**Hand-over note: remote slope mower**

I spent two days with a contractor who mows motorway banks, dykes and solar parks. Their people now walk behind machines on slopes where nobody should stand. They want a radio-controlled, battery-powered mower on two rubber tracks, with the operator on safe ground. Two more contractors want the same, so plan for 150 machines a year.

What they need:

- Cutting width 800 mm. Cutting height 10 to 150 mm, set from the handset.
- Climbs 40 degrees. Stays put on that slope if power fails, yet a dead machine can be towed off.
- At least 2.5 km/h.
- Three hours of ordinary mowing per charge.
- 48 V battery (51.2 V nominal) for their depot chargers; total installed power no more than 5.3 kW.
- Mass 220 kg, for their trailer ramps.
- The trailer bay takes 1,480 mm long by 1,280 mm wide. They mow under solar tables, so height stays below 800 mm.
- Mean ground pressure on the level no more than 10 kPa; wet dykes rut easily.
- Radio control out to 100 m.
- ISO 5395 applies to the cutter.

The ground is rough, with hidden stones, stumps and molehills. The cutter has to survive hitting them and must not dig in or leave the machine hanging. It works in rain and wet clippings and is parked outdoors. Drivers want to reach the battery and switchgear in the field without tools.

On our side it is the usual grounds-machinery works: machining, sheet and tube fabrication, welding and finishing. Outside we have foundries, forges, moulders, rubber and composite firms, and suppliers of engines, motors, hydraulics and electronics.

## Design

**What the slope asks**

I first add up the likely masses: frame 54 kg, tracks 25, wheels and sprockets 22, gearmotors 23, battery 37, deck with motor 42, lift 14, shell 11, electrics 14. That is 242 kg, already above the 220 kg asked, so I size for 242 kg, or 2,374 N.

At 40 degrees with a rolling resistance of 0.1, the pull is 2,374 × (0.643 + 0.077) = 1,710 N, or 855 N per track. An 11-tooth sprocket on an 80 mm pitch has a cord radius of 140 mm, so each side needs 120 N m. Sideways, the outer track edges stand 621 mm from the middle. Even a centre of gravity at the 713 mm crown would tip only at 41 degrees. Nose up, the centre of gravity must lie ahead of the rear road wheels by at least 0.84 of its height; its place is still to be worked out.

**Fitting an 800 mm cut into the trailer bay**

A deck ahead of the tracks is easy to reach, but 884 mm of deck plus 1,443 mm of track is 2.3 m. The deck therefore goes between the tracks. That sets the width: deck wall at 412 mm from the middle, 8 mm of air, a 40 mm post, then a 150 mm track centred at 546 mm. The total is 1,243 mm.

Two 410 mm blades would shorten the deck. They need about 3,900 rpm for the tip speed that one 800 mm blade has at 2,000 rpm (84 m/s), plus a second motor or a belt among the clippings. I take one blade, driven directly by a 3 kW motor: 14 N m at 2,000 rpm.

The drives sit at the rear, and the battery in front balances them (37 kg × 415 mm against 23 kg × 604 mm). The blade motor rises between the battery and the electrical box.

**A rigid undercarriage**

Sprung bogies ride better, but the deck hangs from the frame, and every spring movement would change the cut. At 3 km/h I accept rigid beams. Each is a 60 × 40 × 2 tube with four axles, held by two posts, stubs and struts. Stubs butted against the beams' sides would bring the posts down to 96 mm above ground, lower than the raised deck's skids at 150 − 4 − 3 = 143 mm, and a stump could catch them. The stubs therefore lie on 9.5 mm pads over the beams, and the posts end at 136 + 9.5 = 145.5 mm. Contact length is 955 mm, so pressure is 2,374 N / (2 × 955 × 150 mm²) = 8.3 kPa.

The wheels are solid PA6 discs in pairs astride the track's guide horns, with 2 mm of play a side. With the carrier rollers there are 3,600 a year, enough for a mould. But a solid 22 mm moulding would have voids and a ribbed one would pack with mud, so they are turned. Nylon swells when wet, so each bearing sits in a knurled steel hub.

The idler rides on a square tube sliding in a sleeve, pushed by an M16 screw. A stalled drive pulls 290 / 0.14 = 2,070 N. With 400 N of set tension on both runs, the idler sees about 3,900 N.

**Track drives**

Each side gets a bought 1 kW gearmotor, 50:1, rated at 145 N m and 290 N m peak at the sprocket. At 57 rpm the track runs 57 × 0.88 m = 50 m/min, or 3.0 km/h. If one track must carry the whole climb in a turn, it needs 239 N m of the 290 N m peak. The tracks' scrubbing comes on top and has yet to be added.

The spring brake holds 6 × 50 = 300 N m. Holding the slope takes 107 N m a side. Two eyes on the front tube take the tow rope, and two under the rear channel take it when the machine stops nose down. A brake latched open would let the machine run downhill if the rope gave way, so the lever on each end cover springs back and is for the workshop only. For towing, a 24 V pack with a 30 m lead comes with the machine. The track driver's command plug is moved from the electrical box to this lead. With the rope taut from uphill, a button on safe ground then lifts both brakes, but only while it is pressed. At 2 × 0.8 = 1.6 A the lead's 1.5 mm² cores lose 1.6 × 60 × 0.0175 / 1.5 = 1.1 V, and 2 Ah last 75 minutes. If a brake's own lead is torn, that track has to be dragged. Hooking on the rope and moving the plug still takes someone onto the slope; a way to do both from safe ground must be found before release. I estimate 23 kN on the gearbox's output bearings at stall, against 44 kN static, still to be tested. The gearmotor hangs on a 9.5 mm S355 plate by four M10 screws on a 122 mm circle, about 290 / (4 × 0.061) = 1.2 kN each on average from torque. The sprocket's hub and toothed disc are one ductile-iron casting.

**A deck that lifts level and gives way upward**

Hinging the deck at its front wall would be simple. Lifting its centre 140 mm on a 442 mm radius, however, tilts the cut by 18 degrees. Instead, two cross shafts carry 130 mm bell cranks joined by tie links, and the deck stays level as they swing 32.6 degrees either side of horizontal.

One self-locking actuator works 93 mm levers on the rear shaft. The deck's 412 N needs 412 × 130 / 93 = 576 N, against 1,500 N rated. The stroke is 100 mm at 6 mm/s, about 17 s for the full range.

A plain pin joint would lock the deck down onto every molehill. The actuator's pin therefore sits at the end of a curved slot, and the ground can push the deck up from any height until it meets two stops. Four skids and a nose roller touch first.

The deck is 2.28 mm sheet with a frame of 40 × 20 tubes. By my estimate it rings at about 65 Hz. The blade turns at 33 Hz, but its two tips pulse at 67 Hz, almost on the deck's own note. The tube frame's stiffness or the blade's speed has to change, and then be tested. Steel walls at front and sides reach 4 mm below the cut. Clippings leave at the rear under a weighted rubber skirt. The blade carries two swinging tips of wear steel that fold back on a stone, and every screw head runs about 9 mm or more above the cut.

**How 150 a year gets made**

This volume does not carry press tools. Tube is sawn and drilled, and sheet and plate are laser-cut and folded from nine stock thicknesses. The frame is welded in a jig and powder-coated with its bearing seats masked. Axles, hubs and the blade's hub and bushes are turned.

The shell is vacuum-formed ASA. It needs one hollow tool and a degree of draft, and it lets the radio through, which a steel hood would not.

**Current, leads and moving cables**

The 51.2 V, 80 Ah battery feeds a 200 A breaker, a contactor and a fused terminal block, then one driver for the tracks and one for the blade. Both drivers bolt to the rear channel, which is to draw off their heat; how hot they run at full load isn't worked out yet. The switchgear stands in a gasketed box on rubber mounts, with keyed plugs. Socket screws in its lid would need a key in the field, so eight M4 hand screws hold it. The battery side stays live with the lid off: a clear cover closes the terminal block, boots cover the contactor's studs, and the breakers' terminals are finger-proof. Sleeves for those of the sockets and the relay aren't in the model yet. The stop button breaks the 24 V feed to contactor and brakes, and separately disables both drivers.

The blade motor's cables hang in a bow that follows the deck. The shell's three leads run along a rail past the lift and bow across the hinge.

**Putting it together, and getting back in**

The order is frame with the blade driver, lift, deck, sliders and wheels, gearmotors and sprockets. Then the tracks are levered on with the idlers drawn back up to 50 mm. Guards, the other electrics, battery and shell follow. A toggle latch frees the shell; it swings up 56 degrees on a gas spring. The blade is reached by hoisting the nose by the front tow eyes. Before anyone reaches in, the main breaker must be off and two stands, which come with the machine, must carry the front ends of the side rails, in the gap between deck and tracks. Each stand has a swivelling head with a 16 mm pin, which locks into a hole under the rail.

**Check against the brief**

- Cut 800 mm, 10 to 150 mm, set remotely: met.
- Climb 40 degrees: torque met (120 of 145 N m a side). Grip on wet grass, which needs a friction of 0.84, is to be tested, and tipping over backward is still to be worked out.
- Holds without power: brakes met, 300 against 107 N m; grip as above. Towing when dead: provided for by tow eyes at both ends and the tow pack, but not yet from safe ground; the drag of the gearboxes is to be tested.
- Speed: met, 3.0 km/h.
- Three hours: to be tested. 4.1 kWh allows a mean of 1.37 kW; flat out, at 118 A, it lasts 41 minutes.
- 48 V: met, 51.2 V. Whether the depot chargers stop at 56 V and suit the 25 A socket is to be asked. Power: met, 2 × 1 + 3 kW plus at most 0.24 kW from the 24 V converter.
- Mass 220 kg: missed, about 242 kg. Frame and deck are the places to look, since the battery's 80 Ah last only 3.1 hours at the mean of 26 A that I expect. Together they must shed 22 kg, with strength and ringing worked out again and the first machine weighed; will the ramps bear 242 kg meanwhile?
- Length: met, 1,443 mm, and 1,473 mm with the idlers fully forward. Width: met, 1,243 mm. Height: met, 713 mm with the handset off.
- Ground pressure: met, 8.3 kPa.
- Radio at 100 m: to be tested.
- ISO 5395: wall depth met at front and sides (4 mm, 3 asked). Thrown objects and blade stopping are to be tested.
- Obstacles: the deck floats and the tips swing; strikes are to be tested, as is digging in where ground rises between the skids. Not hanging on a stump: met for stumps up to 143 mm, the height of the raised deck's skids, since the posts end above them at 145.5 mm. A taller stump has to be driven round.
- Rain, wet clippings and parking outdoors: to be tested.
- Access without tools to battery and switchgear: met. The breaker handles stand through the box lid under a clear boot, and eight hand screws free the lid over the rest.

Trade-offs I accept: the tracks run outside the cut, so an edge strip of about 220 mm stays standing. The ride is hard. There is no braking resistor, so charging stops at 56 V to leave room for what the tracks give back downhill. Whether that is room enough for a long descent stays open; if not, a resistor must go in.

The lighter frame and deck, the stands, the tow pack and the terminal sleeves are still to be drawn, and release waits for them, for a way to hook on from safe ground, and for the open sums and tests.

design.py (build123d, millimetres) builds the pieces and their assembly, and ends with product, the parts list, where each made piece names the folder of its shop programs. Its other words: bodies: what moves as one, the first standing still; joins: how the copies of a body hold; joints: a tree, each at 0 in the pose drawn; stops: copies that meet at the end of a range; loops: pins that close a linkage; couples: gears, screws, belts and cables; followers: pushed along until they touch; rolls: how it runs on the floor; cables: drawn only; order: each copy with the way it comes from, and how far; show: about six seconds of the product at work; along: threaded on before the wire is fixed; pushed: stays until it is moved on; yearly: how many are made in a year; spec: the ratings, loads, sizes and flows of such a product; drives: what moves each axis; tools: tool points with their payload. Part 1 of 5:

FILE: design.py
"""Radio-controlled crawler mower on two rubber tracks: 48 V, 800 mm cut, 10 to 150 mm high."""

import math
from functools import cache

from build123d import *

# x runs across to the right, y forward, z up. The drives are at the rear.

SIDES = (-1, 1)  # left, right
UP, DOWN, AHEAD, BACK, LEFT, RIGHT = (0, 0, 1), (0, 0, -1), (0, 1, 0), (0, -1, 0), (-1, 0, 0), (1, 0, 0)
BASED, HUNG = (Align.CENTER, Align.CENTER, Align.MIN), (Align.CENTER, Align.CENTER, Align.MAX)
CLEAR = {3: 3.4, 4: 4.5, 5: 5.5, 6: 6.6, 8: 9, 10: 11, 16: 17}  # clearance holes; tapped holes are drawn at the thread's size

# Steel sheet and plate as stocked
BOX_T, COVER_T, DECK_T, SHEET_T, CHANNEL_T, LUG_T, CRANK_T, LINK_T, PLATE_T = 1.21, 1.9, 2.28, 2.66, 3.42, 4.76, 6.35, 7.94, 9.53
BEND_R = {BOX_T: 1.5, COVER_T: 2, DECK_T: 2.5, SHEET_T: 3, CHANNEL_T: 4, CRANK_T: 6.5, LUG_T: 10}  # the last in wear steel

# Tracks
TRACK_X, TRACK_W, LINKS, TEETH, TRACK_PHASE = 546, 150, 41, 11, 0.4  # a pitch of 80
CARCASS, CORD, TREAD_H = 10, 5, 16  # the steel cords lie CORD above the inside
GROOVE_W, PAD_W, PAD_L, CLEAT_W, CLEAT_L, LUG_FLANK, SIPES = 28, 14, 36, 51, 20, 8, 4
EDGE_RIBS, EDGE_RIB_PITCH, EDGE_RIB_W, EDGE_RIB_H = 3, 7, 1.4, 0.5
HORN_GAP, HORN_PLAY, HORN_H, DRIVE_BAR_R = 18, 2, 24, 11  # the horns fill the gap between the discs but for that play

# Running gear
WHEEL_D, CARRIER_D, WHEEL_W, WHEEL_EDGE, WHEEL_SINK = 150, 130, 22, 2, 0.5  # they sink into the rubber
WHEEL_OFF = 51  # from the middle of the track to that of a disc
WHEEL_YS, AXLE_Z = (-400, -70, 230, 555), WHEEL_D / 2 - WHEEL_SINK + CARCASS + TREAD_H
IDLER_Y, IDLER_Z, CARRIER_Y, CARRIER_Z = 618, 345, -285, 378
BEARING_D, BEARING_BORE, BEARING_W, BEARING_LIP = 47, 20, 14, 2.5  # 6204-2RS
BEARING_FOOT = BEARING_LIP - WHEEL_W / 2
SEAT_D, LIP_D, JOURNAL_D = 46.98, 41, 19.97
WHEEL_HUB_D, WHEEL_HUB_FLANGE_D, WHEEL_HUB_FLANGE_H, WHEEL_HUB_GRIP = 52, 55, 6, 0.08  # the bearing sits in steel, whose knurl keeps its hold as the nylon swells
BORE_CLIP_D, BORE_CLIP_W, BORE_CLIP_T = 49.5, 1.85, 1.75  # DIN 472
AXLE_CLIP_D, AXLE_CLIP_W, AXLE_CLIP_T = 19, 1.3, 1.2  # DIN 471
AXLE_D, AXLE_HOLE, AXLE_END, LEAD_IN = 24.8, 25, 3.5, 0.5
SPACER_D, SPACER_WALL = 25, 2
SPROCKET_Y, SPROCKET_Z, SPROCKET_R, SPROCKET_T, MOTOR_Y = -562, 287, 135, 12, -604
SPROCKET_HUB_D, SPROCKET_HUB_L, SPROCKET_DRAFT = 56, 50, 2
SPROCKET_WINDOWS, SPROCKET_WINDOW_D, SPROCKET_WINDOW_R = 5, 68, 73
PLANETARY_RATIO, SPUR_RATIO, DRIVE_RPM, DRIVE_TORQUE = 12.5, 4, 2850, 145
GEARBOX_D, GEARBOX_L, NECK_L, MOTOR_D, MOTOR_L, END_COVER_L, GLAND_AT = 140, 95, 56, 132, 120, 47, (76, -240)
OUTPUT_D, KEY_W, KEY_H, KEY_SUNK, KEY_PROUD = 30, 8, 7, 4, 3.3  # DIN 6885
END_WASHER_D = 44

# Frame
TUBE, TUBE_WALL, RAIL_X, FRAME_TOP = 40, 3, 440, 373
RAIL_IN, RAIL_OUT, RAIL_Z = RAIL_X - TUBE / 2, RAIL_X + TUBE / 2, FRAME_TOP - TUBE / 2
REAR_Y, FRONT_Y, POST_YS = -520, 554, (-265, 375)
CROSS_YS, FIXING_X, THIN_WALL, CRUSH_D = (-75, POST_YS[1]), 160, 2, 13
TOW_X, REAR_TOW_X, TOW_HOLE, TOW_EYE = 390, 160, 28, (30, 12, 26)  # the eye's middle from the front tube's lower corner, and its radius
RIVET_NUT_HOLE, RIVET_NUT_HEAD, GUARD_NUT_HOLE = 9, 1.5, 8.7  # M6
BEAM_H, BEAM_WALL, BEAM_TOP, BEAM_OVER = 60, 2, 136, 35
POST_FOOT = BEAM_TOP + PLATE_T  # the stubs lie on pads over the track beams, so that the posts end higher than the raised deck's skids
STAND_Y = 520  # where a stand's pin enters the side rail from below
STRUT_ANGLE, STRUT_H, STRUT_HOLE, STRUT_OFF = 26, 19, 6, 10
CHANNEL_FOOT, CHANNEL_FLANGE = 209, 50
PORT_X, PORT_Z, PORT_D = 120, 275, 50
WINDOW_X, WINDOW_Z, WINDOW_W, WINDOW_H = 201, 288, 60, 36
DRIVER_BOLT, LAMP_BOLT, FOOT_BOLT = (70, 323), (75, 272), (130, 238)  # x, z
CARRIER_LUG_R, CARRIER_LUG_FOOT = 24, 315
MOTOR_PLATE_T, MOTOR_PLATE_NOSE, NECK_D, MOTOR_PCD, MOTOR_BOLT_ANGLES = PLATE_T, -420, 80, 122, (70, 145, -145, -70)
MOTOR_PLATE_R = 120  # about the sprocket's axis, well inside the track
TRACK_DRIVER, DRIVER_FOOT = (184, 76, (252, 352)), (284, 18, 16)
BLADE_DRIVER, BLADE_DRIVER_AT, BLADE_DRIVER_SCREWS, BLADE_DRIVER_BASE = (136, 134, 64), (-325, 289), (77, 55), 6  # on the rear channel, which draws off its heat

# Tensioners
SLEEVE, SLEEVE_WALL, SLEEVE_YS, SLIDER_YS = 45, 2, (190, 500), (120, IDLER_Y + 25)
THRUST_Y, THRUST_T, TENSION_THREAD, TENSION_PITCH, TENSION_TRAVEL, TENSION_SCREW_L = 46, 16, 16, 2, 50, 120
STUB_YS = (270, 470, THRUST_Y - THRUST_T - TUBE / 2)  # two carry the sleeve, and one the thrust box
STUB_RUN = TRACK_X - SLEEVE / 2 - RAIL_OUT
STUB_FALL, STUB_L = math.degrees(math.atan2(RAIL_Z - IDLER_Z, STUB_RUN)), math.hypot(RAIL_Z - IDLER_Z, STUB_RUN)  # mitred, they meet rail and sleeve all round

# Motor guards
GUARD_IN, GUARD_REAR, GUARD_FRONT, GUARD_FACET = 187, -684, -472, (27, 34)
GUARD_SCREW_XS, GUARD_SCREW_Y = (215, 395), -490

SHELL_HALF, SHELL_REAR, RIM_Z, SHELL_SHEET, SHELL_T, DRAFT = 442, -660, 390, 6, 3.6, 1
REAR_CORNER, FRONT_CORNER, BLEND = 100, 60, 10
CROWN_Y, CROWN_Z, REAR_ARC, FRONT_ARC = 90, 713, 1335, 1900
CREASE_Z, SHOULDER = 577, 41
HINGE_X, HINGE_Z, HINGE_PIN, HINGE_T, HINGE_HOLES = 335, 381, 5, 3, (28, 18)
HINGE_Y = FRONT_Y + CRANK_T
SHELL_FRONT = HINGE_Y - (RIM_Z - HINGE_Z) * math.tan(math.radians(DRAFT))
CONTROL_YS, CONTROL_Z, CONTROL_HOLE = (-245, -170, -105), 604, 22.5  # stop button, key switch and voltmeter on the right shoulder, in reach from behind
STAY_FOOT, STAY_HEAD, STAY_X, STAY_BOLTS = (60, 395), (350, 450), RAIL_IN - CRANK_T, (92, 137)  # gas spring
STAY_ARM_HALF, STAY_SEAT = 13, 56
STAY_BRACKET_Y = STAY_HEAD[0] - STAY_ARM_HALF + STAY_SEAT / 2
STAY_L, STAY_STROKE = 485, 200
SEAL_W, SEAL_H, SEAL_YS = 15, 25, (-465, 490)

# Lights and latch
TAIL_W, TAIL_H, TAIL_Z, TAIL_SCREW_X, TAIL_FLANGE = 564, 32, 44, 297, 2  # z above the rim
LIGHT_RAIL_L, LIGHT_RAIL_H, LIGHT_RAIL_FOOT, LIGHT_RAIL_DEEP = 620, 64, 3, 66
LAMP_W, LAMP_H, LAMP_Z, LAMP_YS, LAMP_PIVOT_Y = 110, 42, 266, (-568, -526), -540
LAMP_BRACKET_H, LAMP_BRACKET_L = 40, 33
LATCH_X, LATCH_Y, LATCH_Z, LATCH_PLATE_W, LATCH_PLATE_FOOT, LATCH_SCREW = 70, -621, 356, 58, 334, (-12, 21)
LATCH_PIVOT, LATCH_THROW, BAIL_OUT, BAIL_REACH, BAIL_HALF, BAIL_D, BAIL_TAIL = 13, 13, 10.5, 25, 13, 4, 15
KEEPER_Y, KEEPER_SCREW_X, KEEPER_WINDOW = 52, 15, (13, 42, 38)  # from the shell's outside
KEEPER_T, KEEPER_W, KEEPER_LIP = 3, 14, 3  # its hook hangs below the rim, so that the bail swings over it with the shell shut
SHELF_FRONT, REST_X, REST_Y, REST_D, REST_H = -502, 46, -644, 14, 18
HANDSET_X, HANDSET_Y, HANDSET_FEET, HANDSET_FOOT_R = 58, -150, 135, 6

# Deck
DECK_REAR, DECK_HALF, DECK_TOP, DECK_FOOT, DECK_FLANGE = -392, 412, 212, 146, 28
DECK_LONG = 442  # from the blade to the front wall, and to the skirt under which the clippings leave
DECK_Y = DECK_REAR + DECK_LONG
SKIRT_T, SKIRT_HALF, SKIRT_TOP, STRIP_H = 3, 406, 206, 20
RIVETS, RIVET_PITCH, RIVET_HOLE = 29, 28, 4.1
SKIRT_SCREWS, SKIRT_SCREW_PITCH, SKIRT_SCREW_Z = 7, 128, 196
RIB_W, RIB_H, RIB_X = 20, 40, 328.5  # a frame of four tubes from the motor to the hangers, on which the deck rings at twice the blade's speed
RIB_L, RIB_TOP = 2 * RIB_X - RIB_W, DECK_TOP + RIB_H
BAFFLE_AT = 412  # from the blade's axis, across each front corner
SKID_L, SKID_W, SKID_NOSE, SKID_NOSE_W, SKID_RISE, SKID_YS = 100, 40, 24, 30, 30, (-358, 402)
DECK_ROLLER_D, DECK_ROLLER_L, DECK_ROLLER_BORE, DECK_ROLLER_EDGE, DECK_ROLLER_OUT, ROLLER_FORK = 70, 49, 12.4, 6, 43, 50.4
DECK_ROLLER_Z = DECK_FOOT - CHANNEL_T + DECK_ROLLER_D / 2
RING_D, PILOT_D, FLANGE_PCD, WRAP_D, WRAP_WALL, WRAP_H = 196, 110, 168, 127, 3, 30

# Blade
CUT_Z, CUT_D, TIP_W, TIP_TAIL, TIP_BEVEL, TIP_PIVOT = 150, 800, 44, 24, 30, 250
TIP_STEP, TIP_SLOPE, TIP_SHANK = 13, 25, 36  # the edge is stepped down, so that all screws run above the cut and the wing swings under the bar
EDGE_FROM, EDGE_OUT, WING_H, WING_RISE = 72, 31, 28, 22
BUSH_D, BUSH_L, BUSH_FLANGE_D, BUSH_FLANGE_H = 20, 5.2, 32, 4
BAR_W, BAR_BOLT = 60, 35
BLADE_SHAFT_D, HUB_D, HUB_L, HUB_FLANGE_D, HUB_FLANGE_H = 25, 46, 38, 94, 10
BUSH_Z = CUT_Z + TIP_STEP - (BUSH_L - LUG_T) / 2
BAR_Z = BUSH_Z + BUSH_L
HUB_Z, BLADE_MOTOR_Z = BAR_Z + LINK_T, DECK_TOP + PLATE_T
BLADE_MOTOR_D, BLADE_MOTOR_H, BLADE_FLANGE_D, BLADE_FLANGE_H, BLADE_GLAND = 150, 200, 190, 13, (100, 165)

# Deck lift
LIFT, ARM, LEVER, SHAFT_YS, ARM_X = 140, 130, 93, (-350, 170), 330
SWING = math.degrees(math.asin(LIFT / 2 / ARM))  # the arms rise and fall by this from level
SHAFT_D, SHAFT_HOLE, SHAFT_JOURNAL_D, SHAFT_JOURNAL_L, SHAFT_BUSH_D = 25, 25.2, 19.96, 10, 23
SHAFT_PLAY, BUSH_FLANGE_T, BUSH_GRIP = 0.8, 1.5, 0.06
SHAFT_HALF = RAIL_IN - PLATE_T - BUSH_FLANGE_T - SHAFT_PLAY
BUSH_PLATE_BOLT, EYE_R, BOSS_R, LINK_W, LINK_BUSH_D = 38, 16, 22, 26, 12
LINK_X = ARM_X - 1.3 - LINK_T
HANGER_FOOT_Z, TOWER_BASE, DECK_LUG_BASE = 278, 120, 70
ACTUATOR_X, ACTUATOR_SHUT, ACTUATOR_STROKE, FORK, FORK_HOLE = 255, 225, 100, 20.4, 6.2
# The actuator only lifts: its pin lies at the end of a slot, and from any height the ground can push the deck up to its stops under the cross tube.
LEVER_FORK, LEVER_RIM, FLOAT_SLOT, FLOAT_SLOT_W, STOP_GAP, PLUG_HEAD = 22, 12, 68, 6.3, 2, 4
FLOAT = round(SWING + math.degrees(math.asin((LIFT / 2 + STOP_GAP) / ARM)), 2)

# Battery
BATTERY, BATTERY_Y, PAD_T, CLAMP_PAD_T = (480, 258, 175), 415, 5, 3
TRAY_T, TRAY_HALF, TRAY_DEEP, TRAY_H = SHEET_T, 280, 267, 22
CLAMP_BAR, CLAMP_BAR_WALL, CLAMP_YS, TIE_ROD_X, TIE_ROD_L = 25, 2, (325, 480), 262, 240
TRAY_Z = FRAME_TOP + TRAY_T
BATTERY_Z = TRAY_Z + PAD_T
CLAMP_Z = BATTERY_Z + BATTERY[2] + CLAMP_PAD_T

# Electrical box
MOUNT_Z, MOUNT_H, MOUNT_YS = FRAME_TOP + RIVET_NUT_HEAD, 20, (-488, CROSS_YS[0])
BOX_HALF, BOX_YS, BOX_H, BOX_FLANGE, LID_LIP, LID_SCREW_IN, LID_SCREW_PITCH = 190, (-502, -63), 100, 22, 15, 10, 200
GASKET_T, GASKET_SQUEEZE, GASKET_W = 3, 1, 18
BOX_Y, BOX_Z = sum(BOX_YS) / 2, MOUNT_Z + MOUNT_H
BOX_WIDE, BOX_LONG = BOX_HALF + BOX_FLANGE, BOX_YS[1] - BOX_Y + BOX_FLANGE  # from its middle to the edge of the flanges
FLOOR_Z, FLANGE_Z = BOX_Z + BOX_T, BOX_Z + BOX_H
LID_TOP = FLANGE_Z + GASKET_T - GASKET_SQUEEZE + BOX_T
BUS_Z, UPPER_BUS_Z, SIGNAL_Z = 445, 463, 410  # the heights at which the wires run
UNITS = {  # place in the box, and from there to each of the two screws
    "Main breaker": ((-150, -200), (0, 49)),
    "Auxiliary breaker": ((-75, -200), (0, 49)),
    "Charge breaker": ((-50, -200), (0, 49)),
    "Contactor": ((-145, -320), (36, 0)),
    "Precharge relay": ((-50, -310), (0, 28)),
    "Terminal block": ((-40, -410), (64, 0)),
    "Converter": ((20, -200), (0, 45)),
    "Receiver": ((105, -415), (31, 0)),
}
BREAKERS, BREAKER_NOSE, BREAKER_RISE = {"Main breaker": 54, "Auxiliary breaker": 18, "Charge breaker": 18}, 45, 30  # raised, their handles stand through the lid
BOOT, BOOT_AT = (144, 53, 18), (-109, -200)  # over the handles
EAR_T, CLINCH_HOLE, STANDOFF_HOLE, STANDOFF_H, SOCKET_HOLE, AERIAL_HOLE = 3, 5.4, 4.2, 8, 20.4, 6.5
COUPLINGS = {12: (20, 46), 23: (28, 70), 40: (48, 90), 50: (58, 100)}  # the thread of a round connector: its diameter and the length of its plug
SOCKET_TAILS, SOCKET_TAIL_L, SOCKET_FLANGE, PLUG_THREAD_L, DRIVER_BOSS = {12: 16, 40: 42, 50: 52}, 15, 10, 9, 8
BOX_SOCKETS = {  # coupling, place on the outside of the box, and the way out
    **{name: (12, (45 + 30 * k, BOX_YS[1], 455), AHEAD) for k, name in enumerate(("tail light", "stop", "key", "actuator"))},
    "blade command": (12, (-BOX_HALF, -412, 418), LEFT),
    "track command": (12, (-BOX_HALF, -382, 418), LEFT),
    "blade supply": (40, (-BOX_HALF, -458, BUS_Z), LEFT),
    "track supply": (40, (BOX_HALF, -458, BUS_Z), RIGHT),
    "battery": (50, (-120, BOX_YS[1], BUS_Z), AHEAD),
}
SOCKET_AT, AERIAL_AT = (-BOX_HALF, -268, 470), (150, -400)
BOARD, BOARD_T, BOARD_AT, BOARD_HOLES = (140, 90), 1.6, (102, -325), (65, 40)
BOARD_PLUGS = {"supply": (-45, 39), "coil": (-15, 39), "stop": (21, 39), "actuator": (47, 39), "drivers": (-45, -39), "receiver": (-20, -39), "brakes": (18, -39), "lights": (45, -39), "watch": (-20, 2)}
BOARD_Z = BOX_Z + STANDOFF_H

# What holds the cables
LOOM_X, LOOM_W, LOOM_D, LOOM_TIES, TIE_W, TIE_T = 296, 22, 5, (110, 220, 330, 420), 4.8, 1.3
CLIP_X, CLIP_D, CLIP_W, CLIP_T, CLIP_LINER, CLIP_SCREW, CLIP_END = -278, 25, 15, 1, 1.8, 22, 30


# ---------------------------------------------------------------- Places and sketches

def polar(radius, degrees, about=(0, 0)):
    return about[0] + radius * math.cos(math.radians(degrees)), about[1] + radius * math.sin(math.radians(degrees))


def row(count, pitch):
    return [(k - (count - 1) / 2) * pitch for k in range(count)]


def facing(at, way):
    """A place whose z points along way."""
    return Location(Plane(at, z_dir=way))


def across(x, y=0, z=0, way=1):
    """A place whose z points to the right or the left, with its y up."""
    return Location(Plane((x, y, z), x_dir=(0, way, 0), z_dir=(way, 0, 0)))


def along(x, y, z, way=1):
    """A place whose z points forward or back, with its y up."""
    return Location(Plane((x, y, z), x_dir=(-way, 0, 0), z_dir=(0, way, 0)))


def upright(side, x, thickness, y=0, z=0):
    """The place of a fore-and-aft plate whose inner face lies x from the middle."""
    return across(x if side > 0 else -x - thickness, y, z)


ARM_TIP, CRANK_TIP, LEVER_TIP = polar(ARM, SWING), polar(ARM, SWING + 90), polar(LEVER, SWING + 90)
OUTPUT_OFFSET, MOTOR_BOLTS = SPROCKET_Y - MOTOR_Y, [polar(MOTOR_PCD / 2, angle) for angle in MOTOR_BOLT_ANGLES]
PIVOT_Z, TIE_Z, ACTUATOR_Z = RAIL_Z + ARM_TIP[1], RAIL_Z + CRANK_TIP[1], RAIL_Z + LEVER_TIP[1]
PIVOT_YS, TIE_YS = [y + ARM_TIP[0] for y in SHAFT_YS], [y + CRANK_TIP[0] for y in SHAFT_YS]
ROD_END_Y = SHAFT_YS[0] + LEVER_TIP[0]
ACTUATOR_Y = ROD_END_Y + ACTUATOR_SHUT + ACTUATOR_STROKE
REAR_WALL = Pos(0, SHELL_REAR, RIM_Z) * Rot(-DRAFT, 0, 0)
FRONT_WALL = Pos(0, SHELL_FRONT, RIM_Z) * Rot(DRAFT, 0, 0)
RIGHT_WALL = Pos(SHELL_HALF, 0, RIM_Z) * Rot(0, -DRAFT, 0)
FIXED_LEAVES = [Location(Plane((s * HINGE_X, HINGE_Y, HINGE_Z), x_dir=UP, z_dir=AHEAD)) for s in SIDES]
MOVING_LEAVES = [place * Pos(0, 0, HINGE_PIN) * Rot(0, DRAFT, 0) * Pos(0, 0, -HINGE_PIN) for place in FIXED_LEAVES]
HINGE_BOLTS = [place * Pos(HINGE_HOLES[0], s * HINGE_HOLES[1]) for place in MOVING_LEAVES for s in SIDES]
RIGHT_SHOULDER = RIGHT_WALL * Pos(0, 0, (CREASE_Z - RIM_Z) / math.cos(math.radians(DRAFT))) * Rot(0, DRAFT - SHOULDER, 0)
CONTROLS = [RIGHT_SHOULDER * across(0, y, (CONTROL_Z - CREASE_Z) / math.cos(math.radians(SHOULDER))) for y in CONTROL_YS]
TAIL_SCREWS = [REAR_WALL * facing((s * TAIL_SCREW_X, 0, TAIL_Z), BACK) for s in SIDES]
STAY_SCREWS = [RIGHT_WALL * across(0, STAY_BRACKET_Y, z) for z in STAY_BOLTS]
UNIT_SCREWS = [(x + s * dx, y + s * dy) for (x, y), (dx, dy) in UNITS.values() for s in SIDES]
BOARD_SCREWS = [(BOARD_AT[0] + s * BOARD_HOLES[0], BOARD_AT[1] + t * BOARD_HOLES[1]) for s in (-1, 0, 1) for t in SIDES]
LID_SCREWS = [*[(s * (BOX_WIDE - LID_SCREW_IN), BOX_Y + y) for s in SIDES for y in row(3, LID_SCREW_PITCH)], *[(0, BOX_Y + s * (BOX_LONG - LID_SCREW_IN)) for s in SIDES]]
BLADE_DRIVER_HOLES = [(s * BLADE_DRIVER_SCREWS[0], t * BLADE_DRIVER_SCREWS[1]) for s in SIDES for t in SIDES]
BLADE_DRIVER_PLACE = along(BLADE_DRIVER_AT[0], REAR_Y + CHANNEL_T, BLADE_DRIVER_AT[1])
MOUNTS = [(s * FIXING_X, y) for y in MOUNT_YS for s in SIDES]
TIE_RODS = [(s * TIE_ROD_X, y) for y in CLAMP_YS for s in SIDES]


def box_section(w, h, wall):
    with BuildSketch() as section:
        RectangleRounded(w, h, 2 * wall)
        RectangleRounded(w - 2 * wall, h - 2 * wall, wall, mode=Mode.SUBTRACT)
    return section.sketch


def folded(path, thickness):
    """The section of a folded sheet: path is its one face, and the metal lies to the left of it."""
    points = [Vector(p) for p in path]
    lefts = [Vector(0, 0, 1).cross(b - a).normalized() for a, b in zip(points, points[1:])]
    mitres = [lefts[0], *((a + b) / (1 + a.dot(b)) for a, b in zip(lefts, lefts[1:])), lefts[-1]]
    others = [p + m * thickness for p, m in zip(points, mitres)]
    with BuildSketch() as section:
        Polygon(*points, *reversed(others), align=None)
        for k in range(1, len(points) - 1):
            outside, inside = (points[k], others[k]) if lefts[k - 1].cross(lefts[k]).Z > 0 else (others[k], points[k])
            fillet(section.vertices().sort_by_distance(inside)[0], BEND_R[thickness])
            fillet(section.vertices().sort_by_distance(outside)[0], BEND_R[thickness] + thickness)
    return section.sketch


def rounded(*corners):
    """An outline through corners (x, y, radius)."""
    with BuildSketch() as outline:
        Polygon(*[c[:2] for c in corners], align=None)
        for x, y, radius in corners:
            if radius:
                fillet(outline.vertices().sort_by_distance((x, y, 0))[0], radius)
    return outline.sketch


def wrap(circles, out=0):
    """The line round circles (x, y, radius), given anticlockwise, as a belt lies; out beyond them."""
    normals = [math.degrees(math.atan2(b[1] - a[1], b[0] - a[0]) - math.acos((a[2] - b[2]) / math.dist(a[:2], b[:2]))) for a, b in zip(circles, [*circles[1:], circles[0]])]
    on = lambda k, angle: polar(circles[k % len(circles)][2] + out, angle, circles[k % len(circles)])
    edges = []
    for k, leaving in enumerate(normals):
        meeting = normals[k - 1]
        edges += [Edge.make_three_point_arc(on(k, meeting), on(k, meeting + (leaving - meeting) % 360 / 2), on(k, leaving)), Edge.make_line(on(k, leaving), on(k + 1, leaving))]
    return Wire(edges)


def turned(*outline):
    """Half the section of a round piece about z, from points (diameter, z)."""
    with BuildSketch(Plane.XZ) as section:
        Polygon(*[(d / 2, z) for d, z in outline], align=None)
    return section.sketch


def lug(base, height, hole):
    """A lug that stands on y = 0, with an eye at that height."""
    lean = math.degrees(math.atan2(height, base / 2) + math.asin(EYE_R / math.hypot(height, base / 2)))
    with BuildSketch() as outline:
        add(rounded((-base / 2, 0, 0), (base / 2, 0, 0), (0, base / 2 * math.tan(math.radians(lean)), EYE_R)))
        with Locations((0, height)):
            Circle(hole / 2, mode=Mode.SUBTRACT)
    return outline.sketch


def keyed_bore(diameter):
    with BuildSketch() as bore:
        Circle(diameter / 2)
        Rectangle(diameter / 2 + KEY_PROUD, KEY_W, align=(Align.MIN, Align.CENTER))
    return bore.sketch


# ---------------------------------------------------------------- Frame, one weldment

def make_side_rail():
    with BuildPart() as rail:
        extrude(Plane.XZ.offset(-FRONT_Y) * box_section(TUBE, TUBE, TUBE_WALL), amount=FRONT_Y - REAR_Y - CHANNEL_T, dir=BACK)
        with Locations(*[across(0, y + s * BUSH_PLATE_BOLT) for y in SHAFT_YS for s in SIDES]):
            Hole(CRUSH_D / 2)
        with Locations(facing((0, STAND_Y, -TUBE / 2), DOWN)):  # for the pin of a stand
            Hole(CLEAR[16] / 2, TUBE / 4)
    return rail.part


def make_crush_sleeve():
    with BuildPart() as sleeve:
        Cylinder(CRUSH_D / 2, TUBE, align=HUNG)
        Hole(CLEAR[8] / 2)
    return sleeve.part


def make_cross_tube():
    with BuildPart() as tube:
        extrude(Plane.YZ * box_section(TUBE, TUBE, TUBE_WALL), amount=RAIL_IN, both=True)
        with Locations(*[(s * FIXING_X, 0, TUBE / 2) for s in SIDES], facing((CLIP_X + CLIP_SCREW, 0, -TUBE / 2), DOWN)):
            Hole(RIVET_NUT_HOLE / 2, TUBE / 4)
    return tube.part


def make_front_tube():
    with BuildPart() as tube:
        extrude(Plane.YZ * box_section(TUBE, TUBE, THIN_WALL), amount=RAIL_IN, both=True)
        with Locations(*[facing((s * HINGE_X + t * HINGE_HOLES[1], TUBE / 2, HINGE_Z - HINGE_HOLES[0] - RAIL_Z), AHEAD) for s in SIDES for t in SIDES]):
            Hole(CLEAR[8] / 2, TUBE / 4)  # room for the tips of the hinges' screws
    return tube.part


def cut_tube(size, wall, length):
    with BuildPart() as tube:
        extrude(box_section(size, size, wall), amount=length, dir=UP)
    return tube.part


def make_post():
    return cut_tube(TUBE, THIN_WALL, FRAME_TOP - TUBE - POST_FOOT)


def make_beam_stub():
    return cut_tube(TUBE, THIN_WALL, TRACK_X + TUBE / 2 - RAIL_OUT)


def make_beam_pad():
    with BuildPart() as pad:
        Box(TUBE, TUBE, PLATE_T, align=BASED)
    return pad.part


def make_sleeve_stub():
    with BuildPart() as stub:
        extrude(box_section(TUBE, TUBE, THIN_WALL), amount=2 * STUB_L, both=True)
        with Locations(Rot(-STUB_FALL, 0, 0)):
            Box(2 * TUBE, 2 * TUBE, STUB_RUN, align=BASED, mode=Mode.INTERSECT)
    return stub.part


def make_sleeve():
    return cut_tube(SLEEVE, SLEEVE_WALL, SLEEVE_YS[1] - SLEEVE_YS[0])


def make_thrust_box():
    return cut_tube(SLEEVE, SLEEVE_WALL, TUBE)


def make_thrust_plate():
    with BuildPart() as plate:
        Box(SLEEVE, SLEEVE, THRUST_T, align=BASED)
        Hole(TENSION_THREAD / 2)
    return plate.part


def make_track_beam():
    with BuildPart() as beam:
        extrude(Plane.XZ.offset(-WHEEL_YS[-1] - BEAM_OVER) * box_section(TUBE, BEAM_H, BEAM_WALL), amount=WHEEL_YS[-1] - WHEEL_YS[0] + 2 * BEAM_OVER, dir=BACK)
        with Locations(*[across(0, y, AXLE_Z - BEAM_TOP + BEAM_H / 2) for y in WHEEL_YS]):
            Hole(AXLE_HOLE / 2)
    return beam.part


def make_strut():
    slope = math.tan(math.radians(STRUT_ANGLE))
    run = TRACK_X + TUBE / 2 - RAIL_OUT
    with BuildPart() as strut:
        with BuildSketch():
            Polygon((0, run * slope - STRUT_H), (run - STRUT_H / slope, 0), (run - 6, 0), (run - 6, 6 * slope), (0, run * slope), align=None)
            with Locations(*[(x, (run - x) * slope - STRUT_H / 2) for x in (run / 5, 3 * run / 5)]):
                Circle(STRUT_HOLE / 2, mode=Mode.SUBTRACT)
        extrude(amount=LUG_T)
    return strut.part


def make_rear_channel():
    tip = REAR_Y + CHANNEL_FLANGE
    with BuildPart() as channel:
        extrude(Plane.YZ * folded([(tip, FRAME_TOP), (REAR_Y, FRAME_TOP), (REAR_Y, CHANNEL_FOOT), (tip, CHANNEL_FOOT)], CHANNEL_T), amount=RAIL_OUT, both=True)
        with Locations(*[(s * RAIL_X, REAR_Y, FRAME_TOP) for s in SIDES]):  # the rails run in here
            Box(TUBE + 2, 3 * CHANNEL_FLANGE, 2 * (BEND_R[CHANNEL_T] + CHANNEL_T + 2), mode=Mode.SUBTRACT)
        with BuildSketch(Plane.XZ.offset(-REAR_Y)):
            with Locations((WINDOW_X, WINDOW_Z)):
                RectangleRounded(WINDOW_W, WINDOW_H, 4)
            for at, d in (((PORT_X, PORT_Z), PORT_D), (DRIVER_BOLT, CLEAR[8]), (LAMP_BOLT, CLEAR[6]), (FOOT_BOLT, CLEAR[6])):
                with Locations(at):
                    Circle(d / 2)
            mirror(about=Plane.YZ)
        extrude(amount=-CHANNEL_T, mode=Mode.SUBTRACT)
        with Locations(*[(s * x, GUARD_SCREW_Y, RAIL_Z) for s in SIDES for x in GUARD_SCREW_XS]):
            Hole(GUARD_NUT_HOLE / 2)
        with Locations(*[BLADE_DRIVER_PLACE * Pos(*at) for at in BLADE_DRIVER_HOLES]):
            Hole(GUARD_NUT_HOLE / 2, CHANNEL_T)
        with Locations(*[(x, y, FRAME_TOP) for x, y in MOUNTS[:2]]):
            Hole(RIVET_NUT_HOLE / 2, 2 * CHANNEL_T)
    return channel.part


def make_latch_shelf():
    with BuildPart() as shelf:
        with BuildSketch(Plane.XY.offset(FRAME_TOP)):
            with Locations((0, (LATCH_Y + SHELF_FRONT) / 2)):
                RectangleRounded(2 * GUARD_IN - 4, SHELF_FRONT - LATCH_Y, 4)
                with GridLocations(GUARD_IN + 50, 0, 2, 1):  # drains
                    SlotOverall(80, 50, mode=Mode.SUBTRACT)
            with Locations((0, LATCH_Y)):  # the tongue under the shell's rests
                RectangleRounded(2 * REST_X + REST_D + 2, 2 * (LATCH_Y - REST_Y) + REST_D + 2, REST_D / 2 + 1)
            with Locations(*[(s * REST_X, REST_Y) for s in SIDES]):
                Circle(CLEAR[5] / 2, mode=Mode.SUBTRACT)
        extrude(amount=CHANNEL_T)
    return shelf.part


def make_latch_plate():
    half, top, foot = LATCH_PLATE_W / 2, FRAME_TOP - LATCH_Z, LATCH_PLATE_FOOT - LATCH_Z
    with BuildPart() as plate:
        with BuildSketch():
            add(rounded((-half, foot, 4), (half, foot, 4), (half, top, 0), (-half, top, 0)))
            with Locations(*[(s * LATCH_SCREW[1], LATCH_SCREW[0]) for s in SIDES]):
                Circle(2, mode=Mode.SUBTRACT)
        extrude(amount=-LUG_T)
    return plate.part


def guard_profile(front):
    top, foot = FRAME_TOP + COVER_T, CHANNEL_FOOT - COVER_T
    return [(front, top), (GUARD_REAR + GUARD_FACET[0], top), (GUARD_REAR, top - GUARD_FACET[1]), (GUARD_REAR, foot + GUARD_FACET[1]), (GUARD_REAR + GUARD_FACET[0], foot), (front, foot)]


def make_motor_plate():
    corners = [*guard_profile(MOTOR_PLATE_NOSE)[:-1], guard_profile(REAR_Y + CHANNEL_FLANGE)[-1], (MOTOR_PLATE_NOSE, FRAME_TOP - TUBE)]
    with BuildPart() as plate:
        with BuildSketch():
            add(rounded(*[(y - MOTOR_Y, z - SPROCKET_Z, 4) for y, z in corners]))
            add(Face(wrap([(OUTPUT_OFFSET, 0, MOTOR_PLATE_R), (MOTOR_PLATE_NOSE - MOTOR_Y, 0, MOTOR_PLATE_R)])), mode=Mode.INTERSECT)
            with Locations((OUTPUT_OFFSET, 0)):
                Circle(NECK_D / 2 + 0.2, mode=Mode.SUBTRACT)
            with Locations(*MOTOR_BOLTS):
                Circle(CLEAR[10] / 2, mode=Mode.SUBTRACT)
        extrude(amount=MOTOR_PLATE_T)
    return plate.part


def make_carrier_lug():
    with BuildPart() as plate:
        with BuildSketch():
            add(Face(wrap([(0, 0, CARRIER_LUG_R), (POST_YS[0] - CARRIER_Y, CARRIER_LUG_FOOT - CARRIER_Z, EYE_R)])))
            Circle(AXLE_HOLE / 2, mode=Mode.SUBTRACT)
        extrude(amount=PLATE_T)
    return plate.part


def make_tow_eye():
    """Grips the front and the underside of the front tube; for towing, lashing, and hoisting the nose to reach the blade. Two more, a quarter turn round, grip the lower corner of the rear channel."""
    with BuildPart() as plate:
        with BuildSketch():
            add(Face(wrap([TOW_EYE, (0, TUBE - 14, 8), (12 - TUBE, -4, 8)])))
            Rectangle(TUBE, TUBE, align=(Align.MAX, Align.MIN), mode=Mode.SUBTRACT)
            with Locations(TOW_EYE[:2]):
                Circle(TOW_HOLE / 2, mode=Mode.SUBTRACT)
        extrude(amount=PLATE_T)
    return plate.part


def make_loom_rail():
    """Lies on the three tubes, and carries the shell's leads past the lift."""
    with BuildPart() as rail:
        with BuildSketch():
            with Locations((0, CROSS_YS[0] - TUBE / 4)):
                RectangleRounded(LOOM_W, FRONT_Y - TUBE / 4 - CROSS_YS[0], 3, align=(Align.CENTER, Align.MIN))
            with Locations(*[(s * LOOM_W / 2, y) for s in SIDES for y in LOOM_TIES]):  # notches for the ties
                Rectangle(2 * TIE_T, TIE_W + 1, mode=Mode.SUBTRACT)
        extrude(amount=CHANNEL_T)
    return rail.part


def make_stay_lug():
    with BuildPart() as plate:
        with BuildSketch():
            add(rounded((-20, RAIL_Z - STAY_FOOT[1] - 5, 3), (20, RAIL_Z - STAY_FOOT[1] - 5, 3), (11, 11, 9), (-11, 11, 9)))
            Circle(3, mode=Mode.SUBTRACT)
        extrude(amount=CRANK_T)
    return plate.part


def make_actuator_lug():
    with BuildPart() as plate:
        with BuildSketch():
            add(rounded((-TUBE / 2 + 6, 0, 0), (TUBE / 2 - 6, 0, 0), (11, ACTUATOR_Z - FRAME_TOP + 11, 10), (-11, ACTUATOR_Z - FRAME_TOP + 11, 10)))
            with Locations((0, ACTUATOR_Z - FRAME_TOP)):
                Circle(FORK_HOLE / 2, mode=Mode.SUBTRACT)
        extrude(amount=LUG_T)
    return plate.part


def journal(shoulder, clip):
    """An axle's end, from its shoulder over the circlip groove to the tip: points (diameter, z)."""
    tip = clip + AXLE_END
    return [(AXLE_D, shoulder), (JOURNAL_D, shoulder), (JOURNAL_D, clip), (AXLE_CLIP_D, clip), (AXLE_CLIP_D, clip + AXLE_CLIP_W), (JOURNAL_D, clip + AXLE_CLIP_W), (JOURNAL_D, tip - LEAD_IN), (JOURNAL_D - 2 * LEAD_IN, tip), (0, tip)]


AXLE_SHOULDER = WHEEL_OFF + BEARING_FOOT
CARRIER_SHOULDER = TRACK_X - WHEEL_OFF - BEARING_FOOT - BEARING_W - RAIL_OUT
CARRIER_CLIP = TRACK_X + WHEEL_OFF + BEARING_FOOT + BEARING_W - RAIL_OUT
SPACER_L = 2 * (WHEEL_OFF + BEARING_FOOT) - 0.2


def make_axle():
    end = journal(AXLE_SHOULDER, AXLE_SHOULDER + BEARING_W)
    with BuildPart() as axle:
        revolve(turned(*end, *[(d, -z) for d, z in reversed(end)]), Axis.Z)
    return axle.part


def make_carrier_axle():
    with BuildPart() as axle:
        revolve(turned((0, 0), (AXLE_D, 0), *journal(CARRIER_SHOULDER, CARRIER_CLIP)), Axis.Z)
    return axle.part


def make_carrier_spacer():
    with BuildPart() as spacer:
        Cylinder(SPACER_D / 2, SPACER_L)
        Hole(SPACER_D / 2 - SPACER_WALL)
    return spacer.part


# ---------------------------------------------------------------- Running gear

def make_slider():
    with BuildPart() as slider:
        extrude(Plane.XZ.offset(-SLIDER_YS[1]) * box_section(TUBE, TUBE, THIN_WALL), amount=SLIDER_YS[1] - SLIDER_YS[0], dir=BACK)
        with Locations(across(0, IDLER_Y)):
            Hole(AXLE_HOLE / 2)
    return slider.part


def make_push_plate():
    with BuildPart() as plate:
        with BuildSketch():
            RectangleRounded(TUBE - 2 * THIN_WALL - 0.2, TUBE - 2 * THIN_WALL - 0.2, THIN_WALL)
        extrude(amount=CRANK_T)
    return plate.part


DISC_BORE = [(WHEEL_HUB_FLANGE_D + 0.1, WHEEL_W / 2), (WHEEL_HUB_FLANGE_D + 0.1, WHEEL_W / 2 - WHEEL_HUB_FLANGE_H), (WHEEL_HUB_D - WHEEL_HUB_GRIP + 2 * LEAD_IN, WHEEL_W / 2 - WHEEL_HUB_FLANGE_H),
             (WHEEL_HUB_D - WHEEL_HUB_GRIP, WHEEL_W / 2 - WHEEL_HUB_FLANGE_H - LEAD_IN), (WHEEL_HUB_D - WHEEL_HUB_GRIP, -WHEEL_W / 2)]


def disc(diameter):
    with BuildPart() as wheel:
        Cylinder(diameter / 2, WHEEL_W)
        fillet(wheel.edges().filter_by(GeomType.CIRCLE), WHEEL_EDGE)
        revolve(turned((0, WHEEL_W / 2), *DISC_BORE, (0, -WHEEL_W / 2)), Axis.Z, mode=Mode.SUBTRACT)
    return wheel.part


def make_wheel_hub():
    """Its flange lies on the side toward which the horns push the disc."""
    half, clip = WHEEL_W / 2, BEARING_FOOT + BEARING_W
    with BuildPart() as hub:
        revolve(turned((LIP_D, -half), (WHEEL_HUB_D - 2 * LEAD_IN, -half), (WHEEL_HUB_D, LEAD_IN - half), (WHEEL_HUB_D, half - WHEEL_HUB_FLANGE_H), (WHEEL_HUB_FLANGE_D, half - WHEEL_HUB_FLANGE_H), (WHEEL_HUB_FLANGE_D, half),
                       (SEAT_D + 4 * LEAD_IN, half), (SEAT_D, half - 2 * LEAD_IN), (SEAT_D, clip + BORE_CLIP_W), (BORE_CLIP_D, clip + BORE_CLIP_W), (BORE_CLIP_D, clip), (SEAT_D, clip), (SEAT_D, BEARING_FOOT), (LIP_D, BEARING_FOOT)), Axis.Z)
    return hub.part


def make_wheel():
    return disc(WHEEL_D)


def make_carrier_roller():
    return disc(CARRIER_D)


ROLLERS = [(WHEEL_YS[0], AXLE_Z, WHEEL_D), (WHEEL_YS[-1], AXLE_Z, WHEEL_D), (IDLER_Y, IDLER_Z, WHEEL_D), (CARRIER_Y, CARRIER_Z, CARRIER_D)]
PULLEYS = [(SPROCKET_Y, SPROCKET_Z, SPROCKET_R), *[(y, z, d / 2 - WHEEL_SINK) for y, z, d in ROLLERS]]
CORD_LINE = wrap(PULLEYS, CORD)
LINK_SPOTS = [(k + TRACK_PHASE) / LINKS for k in range(LINKS)]
FIRST_LINK = math.degrees(math.atan2((CORD_LINE @ LINK_SPOTS[0]).Y - SPROCKET_Z, (CORD_LINE @ LINK_SPOTS[0]).X - SPROCKET_Y))


def sprocket_casting(stock=0):
    """The sprocket without its bore; stock is what the ends of the hub have to spare."""
    with BuildPart() as casting:
        with BuildSketch() as rim:
            Circle(SPROCKET_R)
            with PolarLocations(SPROCKET_R + 1, TEETH):
                Circle(DRIVE_BAR_R + 4, mode=Mode.SUBTRACT)
            fillet(rim.vertices(), 8)
            with PolarLocations(SPROCKET_WINDOW_R, SPROCKET_WINDOWS, 36):
                Circle(SPROCKET_WINDOW_D / 2, mode=Mode.SUBTRACT)
        extrude(amount=SPROCKET_T / 2)
        draft(casting.faces().filter_by(GeomType.CYLINDER), Plane.XY, SPROCKET_DRAFT)
        high = SPROCKET_HUB_L / 2 + stock
        Cone(SPROCKET_HUB_D / 2, SPROCKET_HUB_D / 2 - high * math.tan(math.radians(SPROCKET_DRAFT)), high, align=BASED)
        fillet(casting.edges().filter_by(GeomType.CIRCLE).filter_by(lambda e: e.arc_center.length < SPROCKET_T and abs(e.radius - SPROCKET_HUB_D / 2) < 1), 5)
        mirror(about=Plane.XY)
    return casting.part


def make_sprocket():
    with BuildPart() as sprocket:
        add(sprocket_casting())
        extrude(keyed_bore(OUTPUT_D), amount=SPROCKET_HUB_L, both=True, mode=Mode.SUBTRACT)
        for s in SIDES:
            revolve(turned((0, s * SPROCKET_HUB_L / 2), (OUTPUT_D + 2 * LEAD_IN, s * SPROCKET_HUB_L / 2), (OUTPUT_D, s * (SPROCKET_HUB_L / 2 - LEAD_IN)), (0, s * (SPROCKET_HUB_L / 2 - LEAD_IN))), Axis.Z, mode=Mode.SUBTRACT)
    return sprocket.part


def make_end_washer():
    with BuildPart() as washer:
        Cylinder(END_WASHER_D / 2, LUG_T, align=BASED)
        Hole(CLEAR[10] / 2)
    return washer.part


def make_motor_guard():
    with BuildPart() as guard:
        extrude(Plane.YZ * folded(guard_profile(GUARD_FRONT), COVER_T), amount=(RAIL_OUT - GUARD_IN - 1) / 2, both=True)
        with Locations(*[(x - (RAIL_OUT + GUARD_IN) / 2, GUARD_SCREW_Y, RAIL_Z) for x in GUARD_SCREW_XS]):
            Hole(CLEAR[6] / 2)
    return guard.part


# ---------------------------------------------------------------- Deck lift

def make_lift_shaft():
    tip = SHAFT_HALF + SHAFT_JOURNAL_L
    end = [(SHAFT_D, SHAFT_HALF), (SHAFT_JOURNAL_D, SHAFT_HALF), (SHAFT_JOURNAL_D, tip - LEAD_IN), (SHAFT_JOURNAL_D - 2 * LEAD_IN, tip), (0, tip)]
    with BuildPart() as shaft:
        revolve(turned(*end, *[(d, -z) for d, z in reversed(end)]), Axis.Z)
    return shaft.part


def make_bell_crank():
    with BuildPart() as crank:
        with BuildSketch():
            add(Face(wrap([(0, 0, BOSS_R), (ARM, 0, EYE_R), (0, ARM, EYE_R)])))
            add(rounded((BOSS_R + 2, BOSS_R + 2, 8), (ARM + BOSS_R, EYE_R - 4, 0), (EYE_R - 4, ARM + BOSS_R, 0)), mode=Mode.SUBTRACT)
            add(Face(wrap([(0, 0, BOSS_R), (ARM, 0, EYE_R)])))
            add(Face(wrap([(0, 0, BOSS_R), (0, ARM, EYE_R)])))
            Circle(SHAFT_HOLE / 2, mode=Mode.SUBTRACT)
            with Locations((ARM, 0), (0, ARM)):
                Circle(4, mode=Mode.SUBTRACT)
        extrude(amount=CRANK_T)
    return crank.part


def make_actuator_lever():
    with BuildPart() as lever:
        with BuildLine() as path:
            CenterArc((0, 0), LEVER, 90, -FLOAT_SLOT)
        with BuildSketch():
            SlotArc(path.wire(), 2 * LEVER_RIM)
            for angle in (90, 90 - FLOAT_SLOT):
                add(Face(wrap([(0, 0, BOSS_R), (*polar(LEVER, angle), LEVER_RIM - 2)])))
            SlotArc(path.wire(), FLOAT_SLOT_W, mode=Mode.SUBTRACT)
            Circle(SHAFT_HOLE / 2, mode=Mode.SUBTRACT)
        extrude(amount=CHANNEL_T)
    return lever.part


def make_deck_stop():
    with BuildPart() as stop:
        extrude(box_section(RIB_H, RIB_W, THIN_WALL), amount=FRAME_TOP - TUBE - RIB_TOP - STOP_GAP - PLUG_HEAD, dir=UP)
    return stop.part


def make_bush_plate():
    with BuildPart() as plate:
        with BuildSketch():
            add(Face(wrap([(BUSH_PLATE_BOLT, 0, 14), (0, 0.5, BOSS_R), (-BUSH_PLATE_BOLT, 0, 14), (0, -0.5, BOSS_R)])))
            Circle(SHAFT_BUSH_D / 2, mode=Mode.SUBTRACT)
            with GridLocations(2 * BUSH_PLATE_BOLT, 0, 2, 1):
                Circle(4, mode=Mode.SUBTRACT)
        extrude(amount=PLATE_T)
    return plate.part


def link(length):
    with BuildPart() as bar:
        with BuildSketch():
            SlotCenterToCenter(length, LINK_W)
            with GridLocations(length, 0, 2, 1):
                Circle(LINK_BUSH_D / 2, mode=Mode.SUBTRACT)
        extrude(amount=LINK_T)
    return bar.part


def make_tie_link():
    return link(SHAFT_YS[1] - SHAFT_YS[0])


def make_hanger_link():
    return link(PIVOT_Z - HANGER_FOOT_Z)


# ---------------------------------------------------------------- Deck and blade

def make_deck():
    """Steel reaches 4 below the cut at the front and the sides; ISO 5395 asks 3."""
    relief, wall = BEND_R[DECK_T] + DECK_T + 1.5, DECK_TOP - DECK_FOOT
    with BuildPart() as deck:
        for plane, half, last, other in ((Plane.XZ, DECK_HALF, wall, DECK_LONG), (Plane.YZ, DECK_LONG, DECK_FLANGE, DECK_HALF)):
            extrude(plane * folded([(half, -wall), (half, 0), (-half, 0), (-half, -last)], DECK_T), amount=other - relief, both=True)
        Hole(PILOT_D / 2 + 2)
        with PolarLocations(FLANGE_PCD / 2, 4, 45):  # room for the tips of the motor's screws
            Hole(CLEAR[8] / 2)
        with Locations(*[facing((x, -DECK_LONG, SKIRT_SCREW_Z - DECK_TOP), BACK) for x in row(SKIRT_SCREWS, SKIRT_SCREW_PITCH)]):
            Hole(CLEAR[6] / 2, 2 * DECK_T)
    return deck.part

def make_deck_baffle():
    """Leads the air and the clippings round a front corner, and braces the two walls."""
    half, high, relief = (DECK_HALF + DECK_LONG - 2 * DECK_T) / math.sqrt(2) - BAFFLE_AT - DECK_T, DECK_TOP - DECK_T - DECK_FOOT, 2 * BEND_R[DECK_T]
    with BuildPart() as baffle:
        with BuildSketch() as outline:
            Rectangle(2 * half, high, align=(Align.CENTER, Align.MIN))
            chamfer(outline.vertices().group_by(Axis.Y)[-1], relief)
        extrude(amount=DECK_T)
    return baffle.part


def make_deck_skid():
    nose = polar(SKID_NOSE, SKID_RISE, (SKID_L / 2, -CHANNEL_T))
    with BuildPart() as skid:
        extrude(Plane.YZ * folded([(-nose[0], nose[1]), (-SKID_L / 2, -CHANNEL_T), (SKID_L / 2, -CHANNEL_T), nose], CHANNEL_T), amount=SKID_NOSE_W / 2, both=True)
        Box(SKID_W, SKID_L - 3 * CHANNEL_T, CHANNEL_T, align=HUNG)
    return skid.part


def make_roller_lug():
    """Hooks over the deck's front edge, which is its origin."""
    eye = (DECK_ROLLER_OUT, DECK_ROLLER_Z - DECK_TOP)
    with BuildPart() as plate:
        with BuildSketch():
            add(Face(wrap([(*eye, EYE_R), (0, 2, EYE_R), (-75, 0, 8), (-10, eye[1] - EYE_R, 10)])))
            Rectangle(DECK_LONG, DECK_TOP, align=(Align.MAX, Align.MAX), mode=Mode.SUBTRACT)
            with Locations(eye):
                Circle(DECK_ROLLER_BORE / 2 - 0.1, mode=Mode.SUBTRACT)
        extrude(amount=LUG_T)
    return plate.part


def make_deck_roller():
    with BuildPart() as roller:
        Cylinder(DECK_ROLLER_D / 2, DECK_ROLLER_L)
        fillet(roller.edges().filter_by(GeomType.CIRCLE), DECK_ROLLER_EDGE)
        Hole(DECK_ROLLER_BORE / 2)
    return roller.part


def make_motor_ring():
    with BuildPart() as ring:
        with BuildSketch():
            RectangleRounded(RING_D, RING_D, 20)
        extrude(amount=PLATE_T)
        Hole(PILOT_D / 2 + 0.2)
        with PolarLocations(FLANGE_PCD / 2, 4, 45):
            Hole(4)
    return ring.part


def make_anti_wrap_ring():
    with BuildPart() as ring:
        Cylinder(WRAP_D / 2, WRAP_H, align=HUNG)
        Hole(WRAP_D / 2 - WRAP_WALL)
    return ring.part


def make_deck_rib():
    with BuildPart() as rib:
        extrude(Plane.YZ * box_section(RIB_W, RIB_H, THIN_WALL), amount=RIB_L / 2, both=True)
    return rib.part


def make_deck_tower():
    with BuildPart() as tower:
        with BuildSketch():
            add(lug(TOWER_BASE, PIVOT_Z - RIB_TOP, LINK_BUSH_D))
            with Locations((0, 0.45 * (PIVOT_Z - RIB_TOP))):
                SlotOverall(0.55 * (PIVOT_Z - RIB_TOP), 24, rotation=90, mode=Mode.SUBTRACT)
        extrude(amount=LINK_T)
    return tower.part


def make_deck_lug():
    with BuildPart() as plate:
        extrude(lug(DECK_LUG_BASE, HANGER_FOOT_Z - RIB_TOP, 8), amount=CRANK_T, dir=UP)
    return plate.part


def make_rear_skirt():
    """Hangs down from its row of screws, weighted at its foot."""
    foot = DECK_FOOT - SKIRT_SCREW_Z
    with BuildPart() as sheet:
        with BuildSketch():
            with Locations((0, foot)):
                Rectangle(2 * SKIRT_HALF, SKIRT_TOP - DECK_FOOT, align=(Align.CENTER, Align.MIN))
            with GridLocations(SKIRT_SCREW_PITCH, 0, SKIRT_SCREWS, 1):
                Circle(CLEAR[6] / 2, mode=Mode.SUBTRACT)
            with Locations(*[(x, foot + STRIP_H / 2) for x in row(RIVETS, RIVET_PITCH)]):
                Circle(RIVET_HOLE / 2, mode=Mode.SUBTRACT)
        extrude(amount=SKIRT_T)
    return sheet.part


def strip(count, pitch, hole):
    with BuildPart() as bar:
        with BuildSketch():
            RectangleRounded(2 * SKIRT_HALF - 4, STRIP_H, 2)
            with GridLocations(pitch, 0, count, 1):
                Circle(hole / 2, mode=Mode.SUBTRACT)
        extrude(amount=COVER_T)
    return bar.part


def make_clamp_strip():
    return strip(SKIRT_SCREWS, SKIRT_SCREW_PITCH, CLEAR[6])


def make_weight_strip():
    return strip(RIVETS, RIVET_PITCH, RIVET_HOLE)


HUB_OUTSIDE = [(HUB_D - 4 * LEAD_IN, HUB_L), (HUB_D, HUB_L - 2 * LEAD_IN), (HUB_D, HUB_FLANGE_H + 3), (HUB_D + 6, HUB_FLANGE_H), (HUB_FLANGE_D - 2 * LEAD_IN, HUB_FLANGE_H), (HUB_FLANGE_D, HUB_FLANGE_H - LEAD_IN), (HUB_FLANGE_D, 0)]


def make_blade_hub():
    with BuildPart() as hub:
        revolve(turned(*HUB_OUTSIDE, (0, 0), (0, HUB_L - LEAD_IN), (BLADE_SHAFT_D, HUB_L - LEAD_IN), (BLADE_SHAFT_D + 2 * LEAD_IN, HUB_L)), Axis.Z)
        extrude(keyed_bore(BLADE_SHAFT_D), amount=HUB_L, dir=UP, mode=Mode.SUBTRACT)
        with GridLocations(2 * BAR_BOLT, 0, 2, 1):
            Hole(4)
    return hub.part


def make_blade_bar():
    with BuildPart() as bar:
        with BuildSketch():
            SlotCenterToCenter(2 * TIP_PIVOT, BAR_W)
            with GridLocations(TIP_PIVOT, 0, 3, 1):
                Circle(CLEAR[10] / 2 - 0.3, mode=Mode.SUBTRACT)
            with GridLocations(2 * BAR_BOLT, 0, 2, 1):
                Circle(CLEAR[8] / 2 - 0.3, mode=Mode.SUBTRACT)
        extrude(amount=LINK_T)
    return bar.part


TIP_REACH = round(math.sqrt((CUT_D / 2) ** 2 - EDGE_OUT**2)) - TIP_PIVOT
TIP_LAND, WING_INSET = 0.4, 6
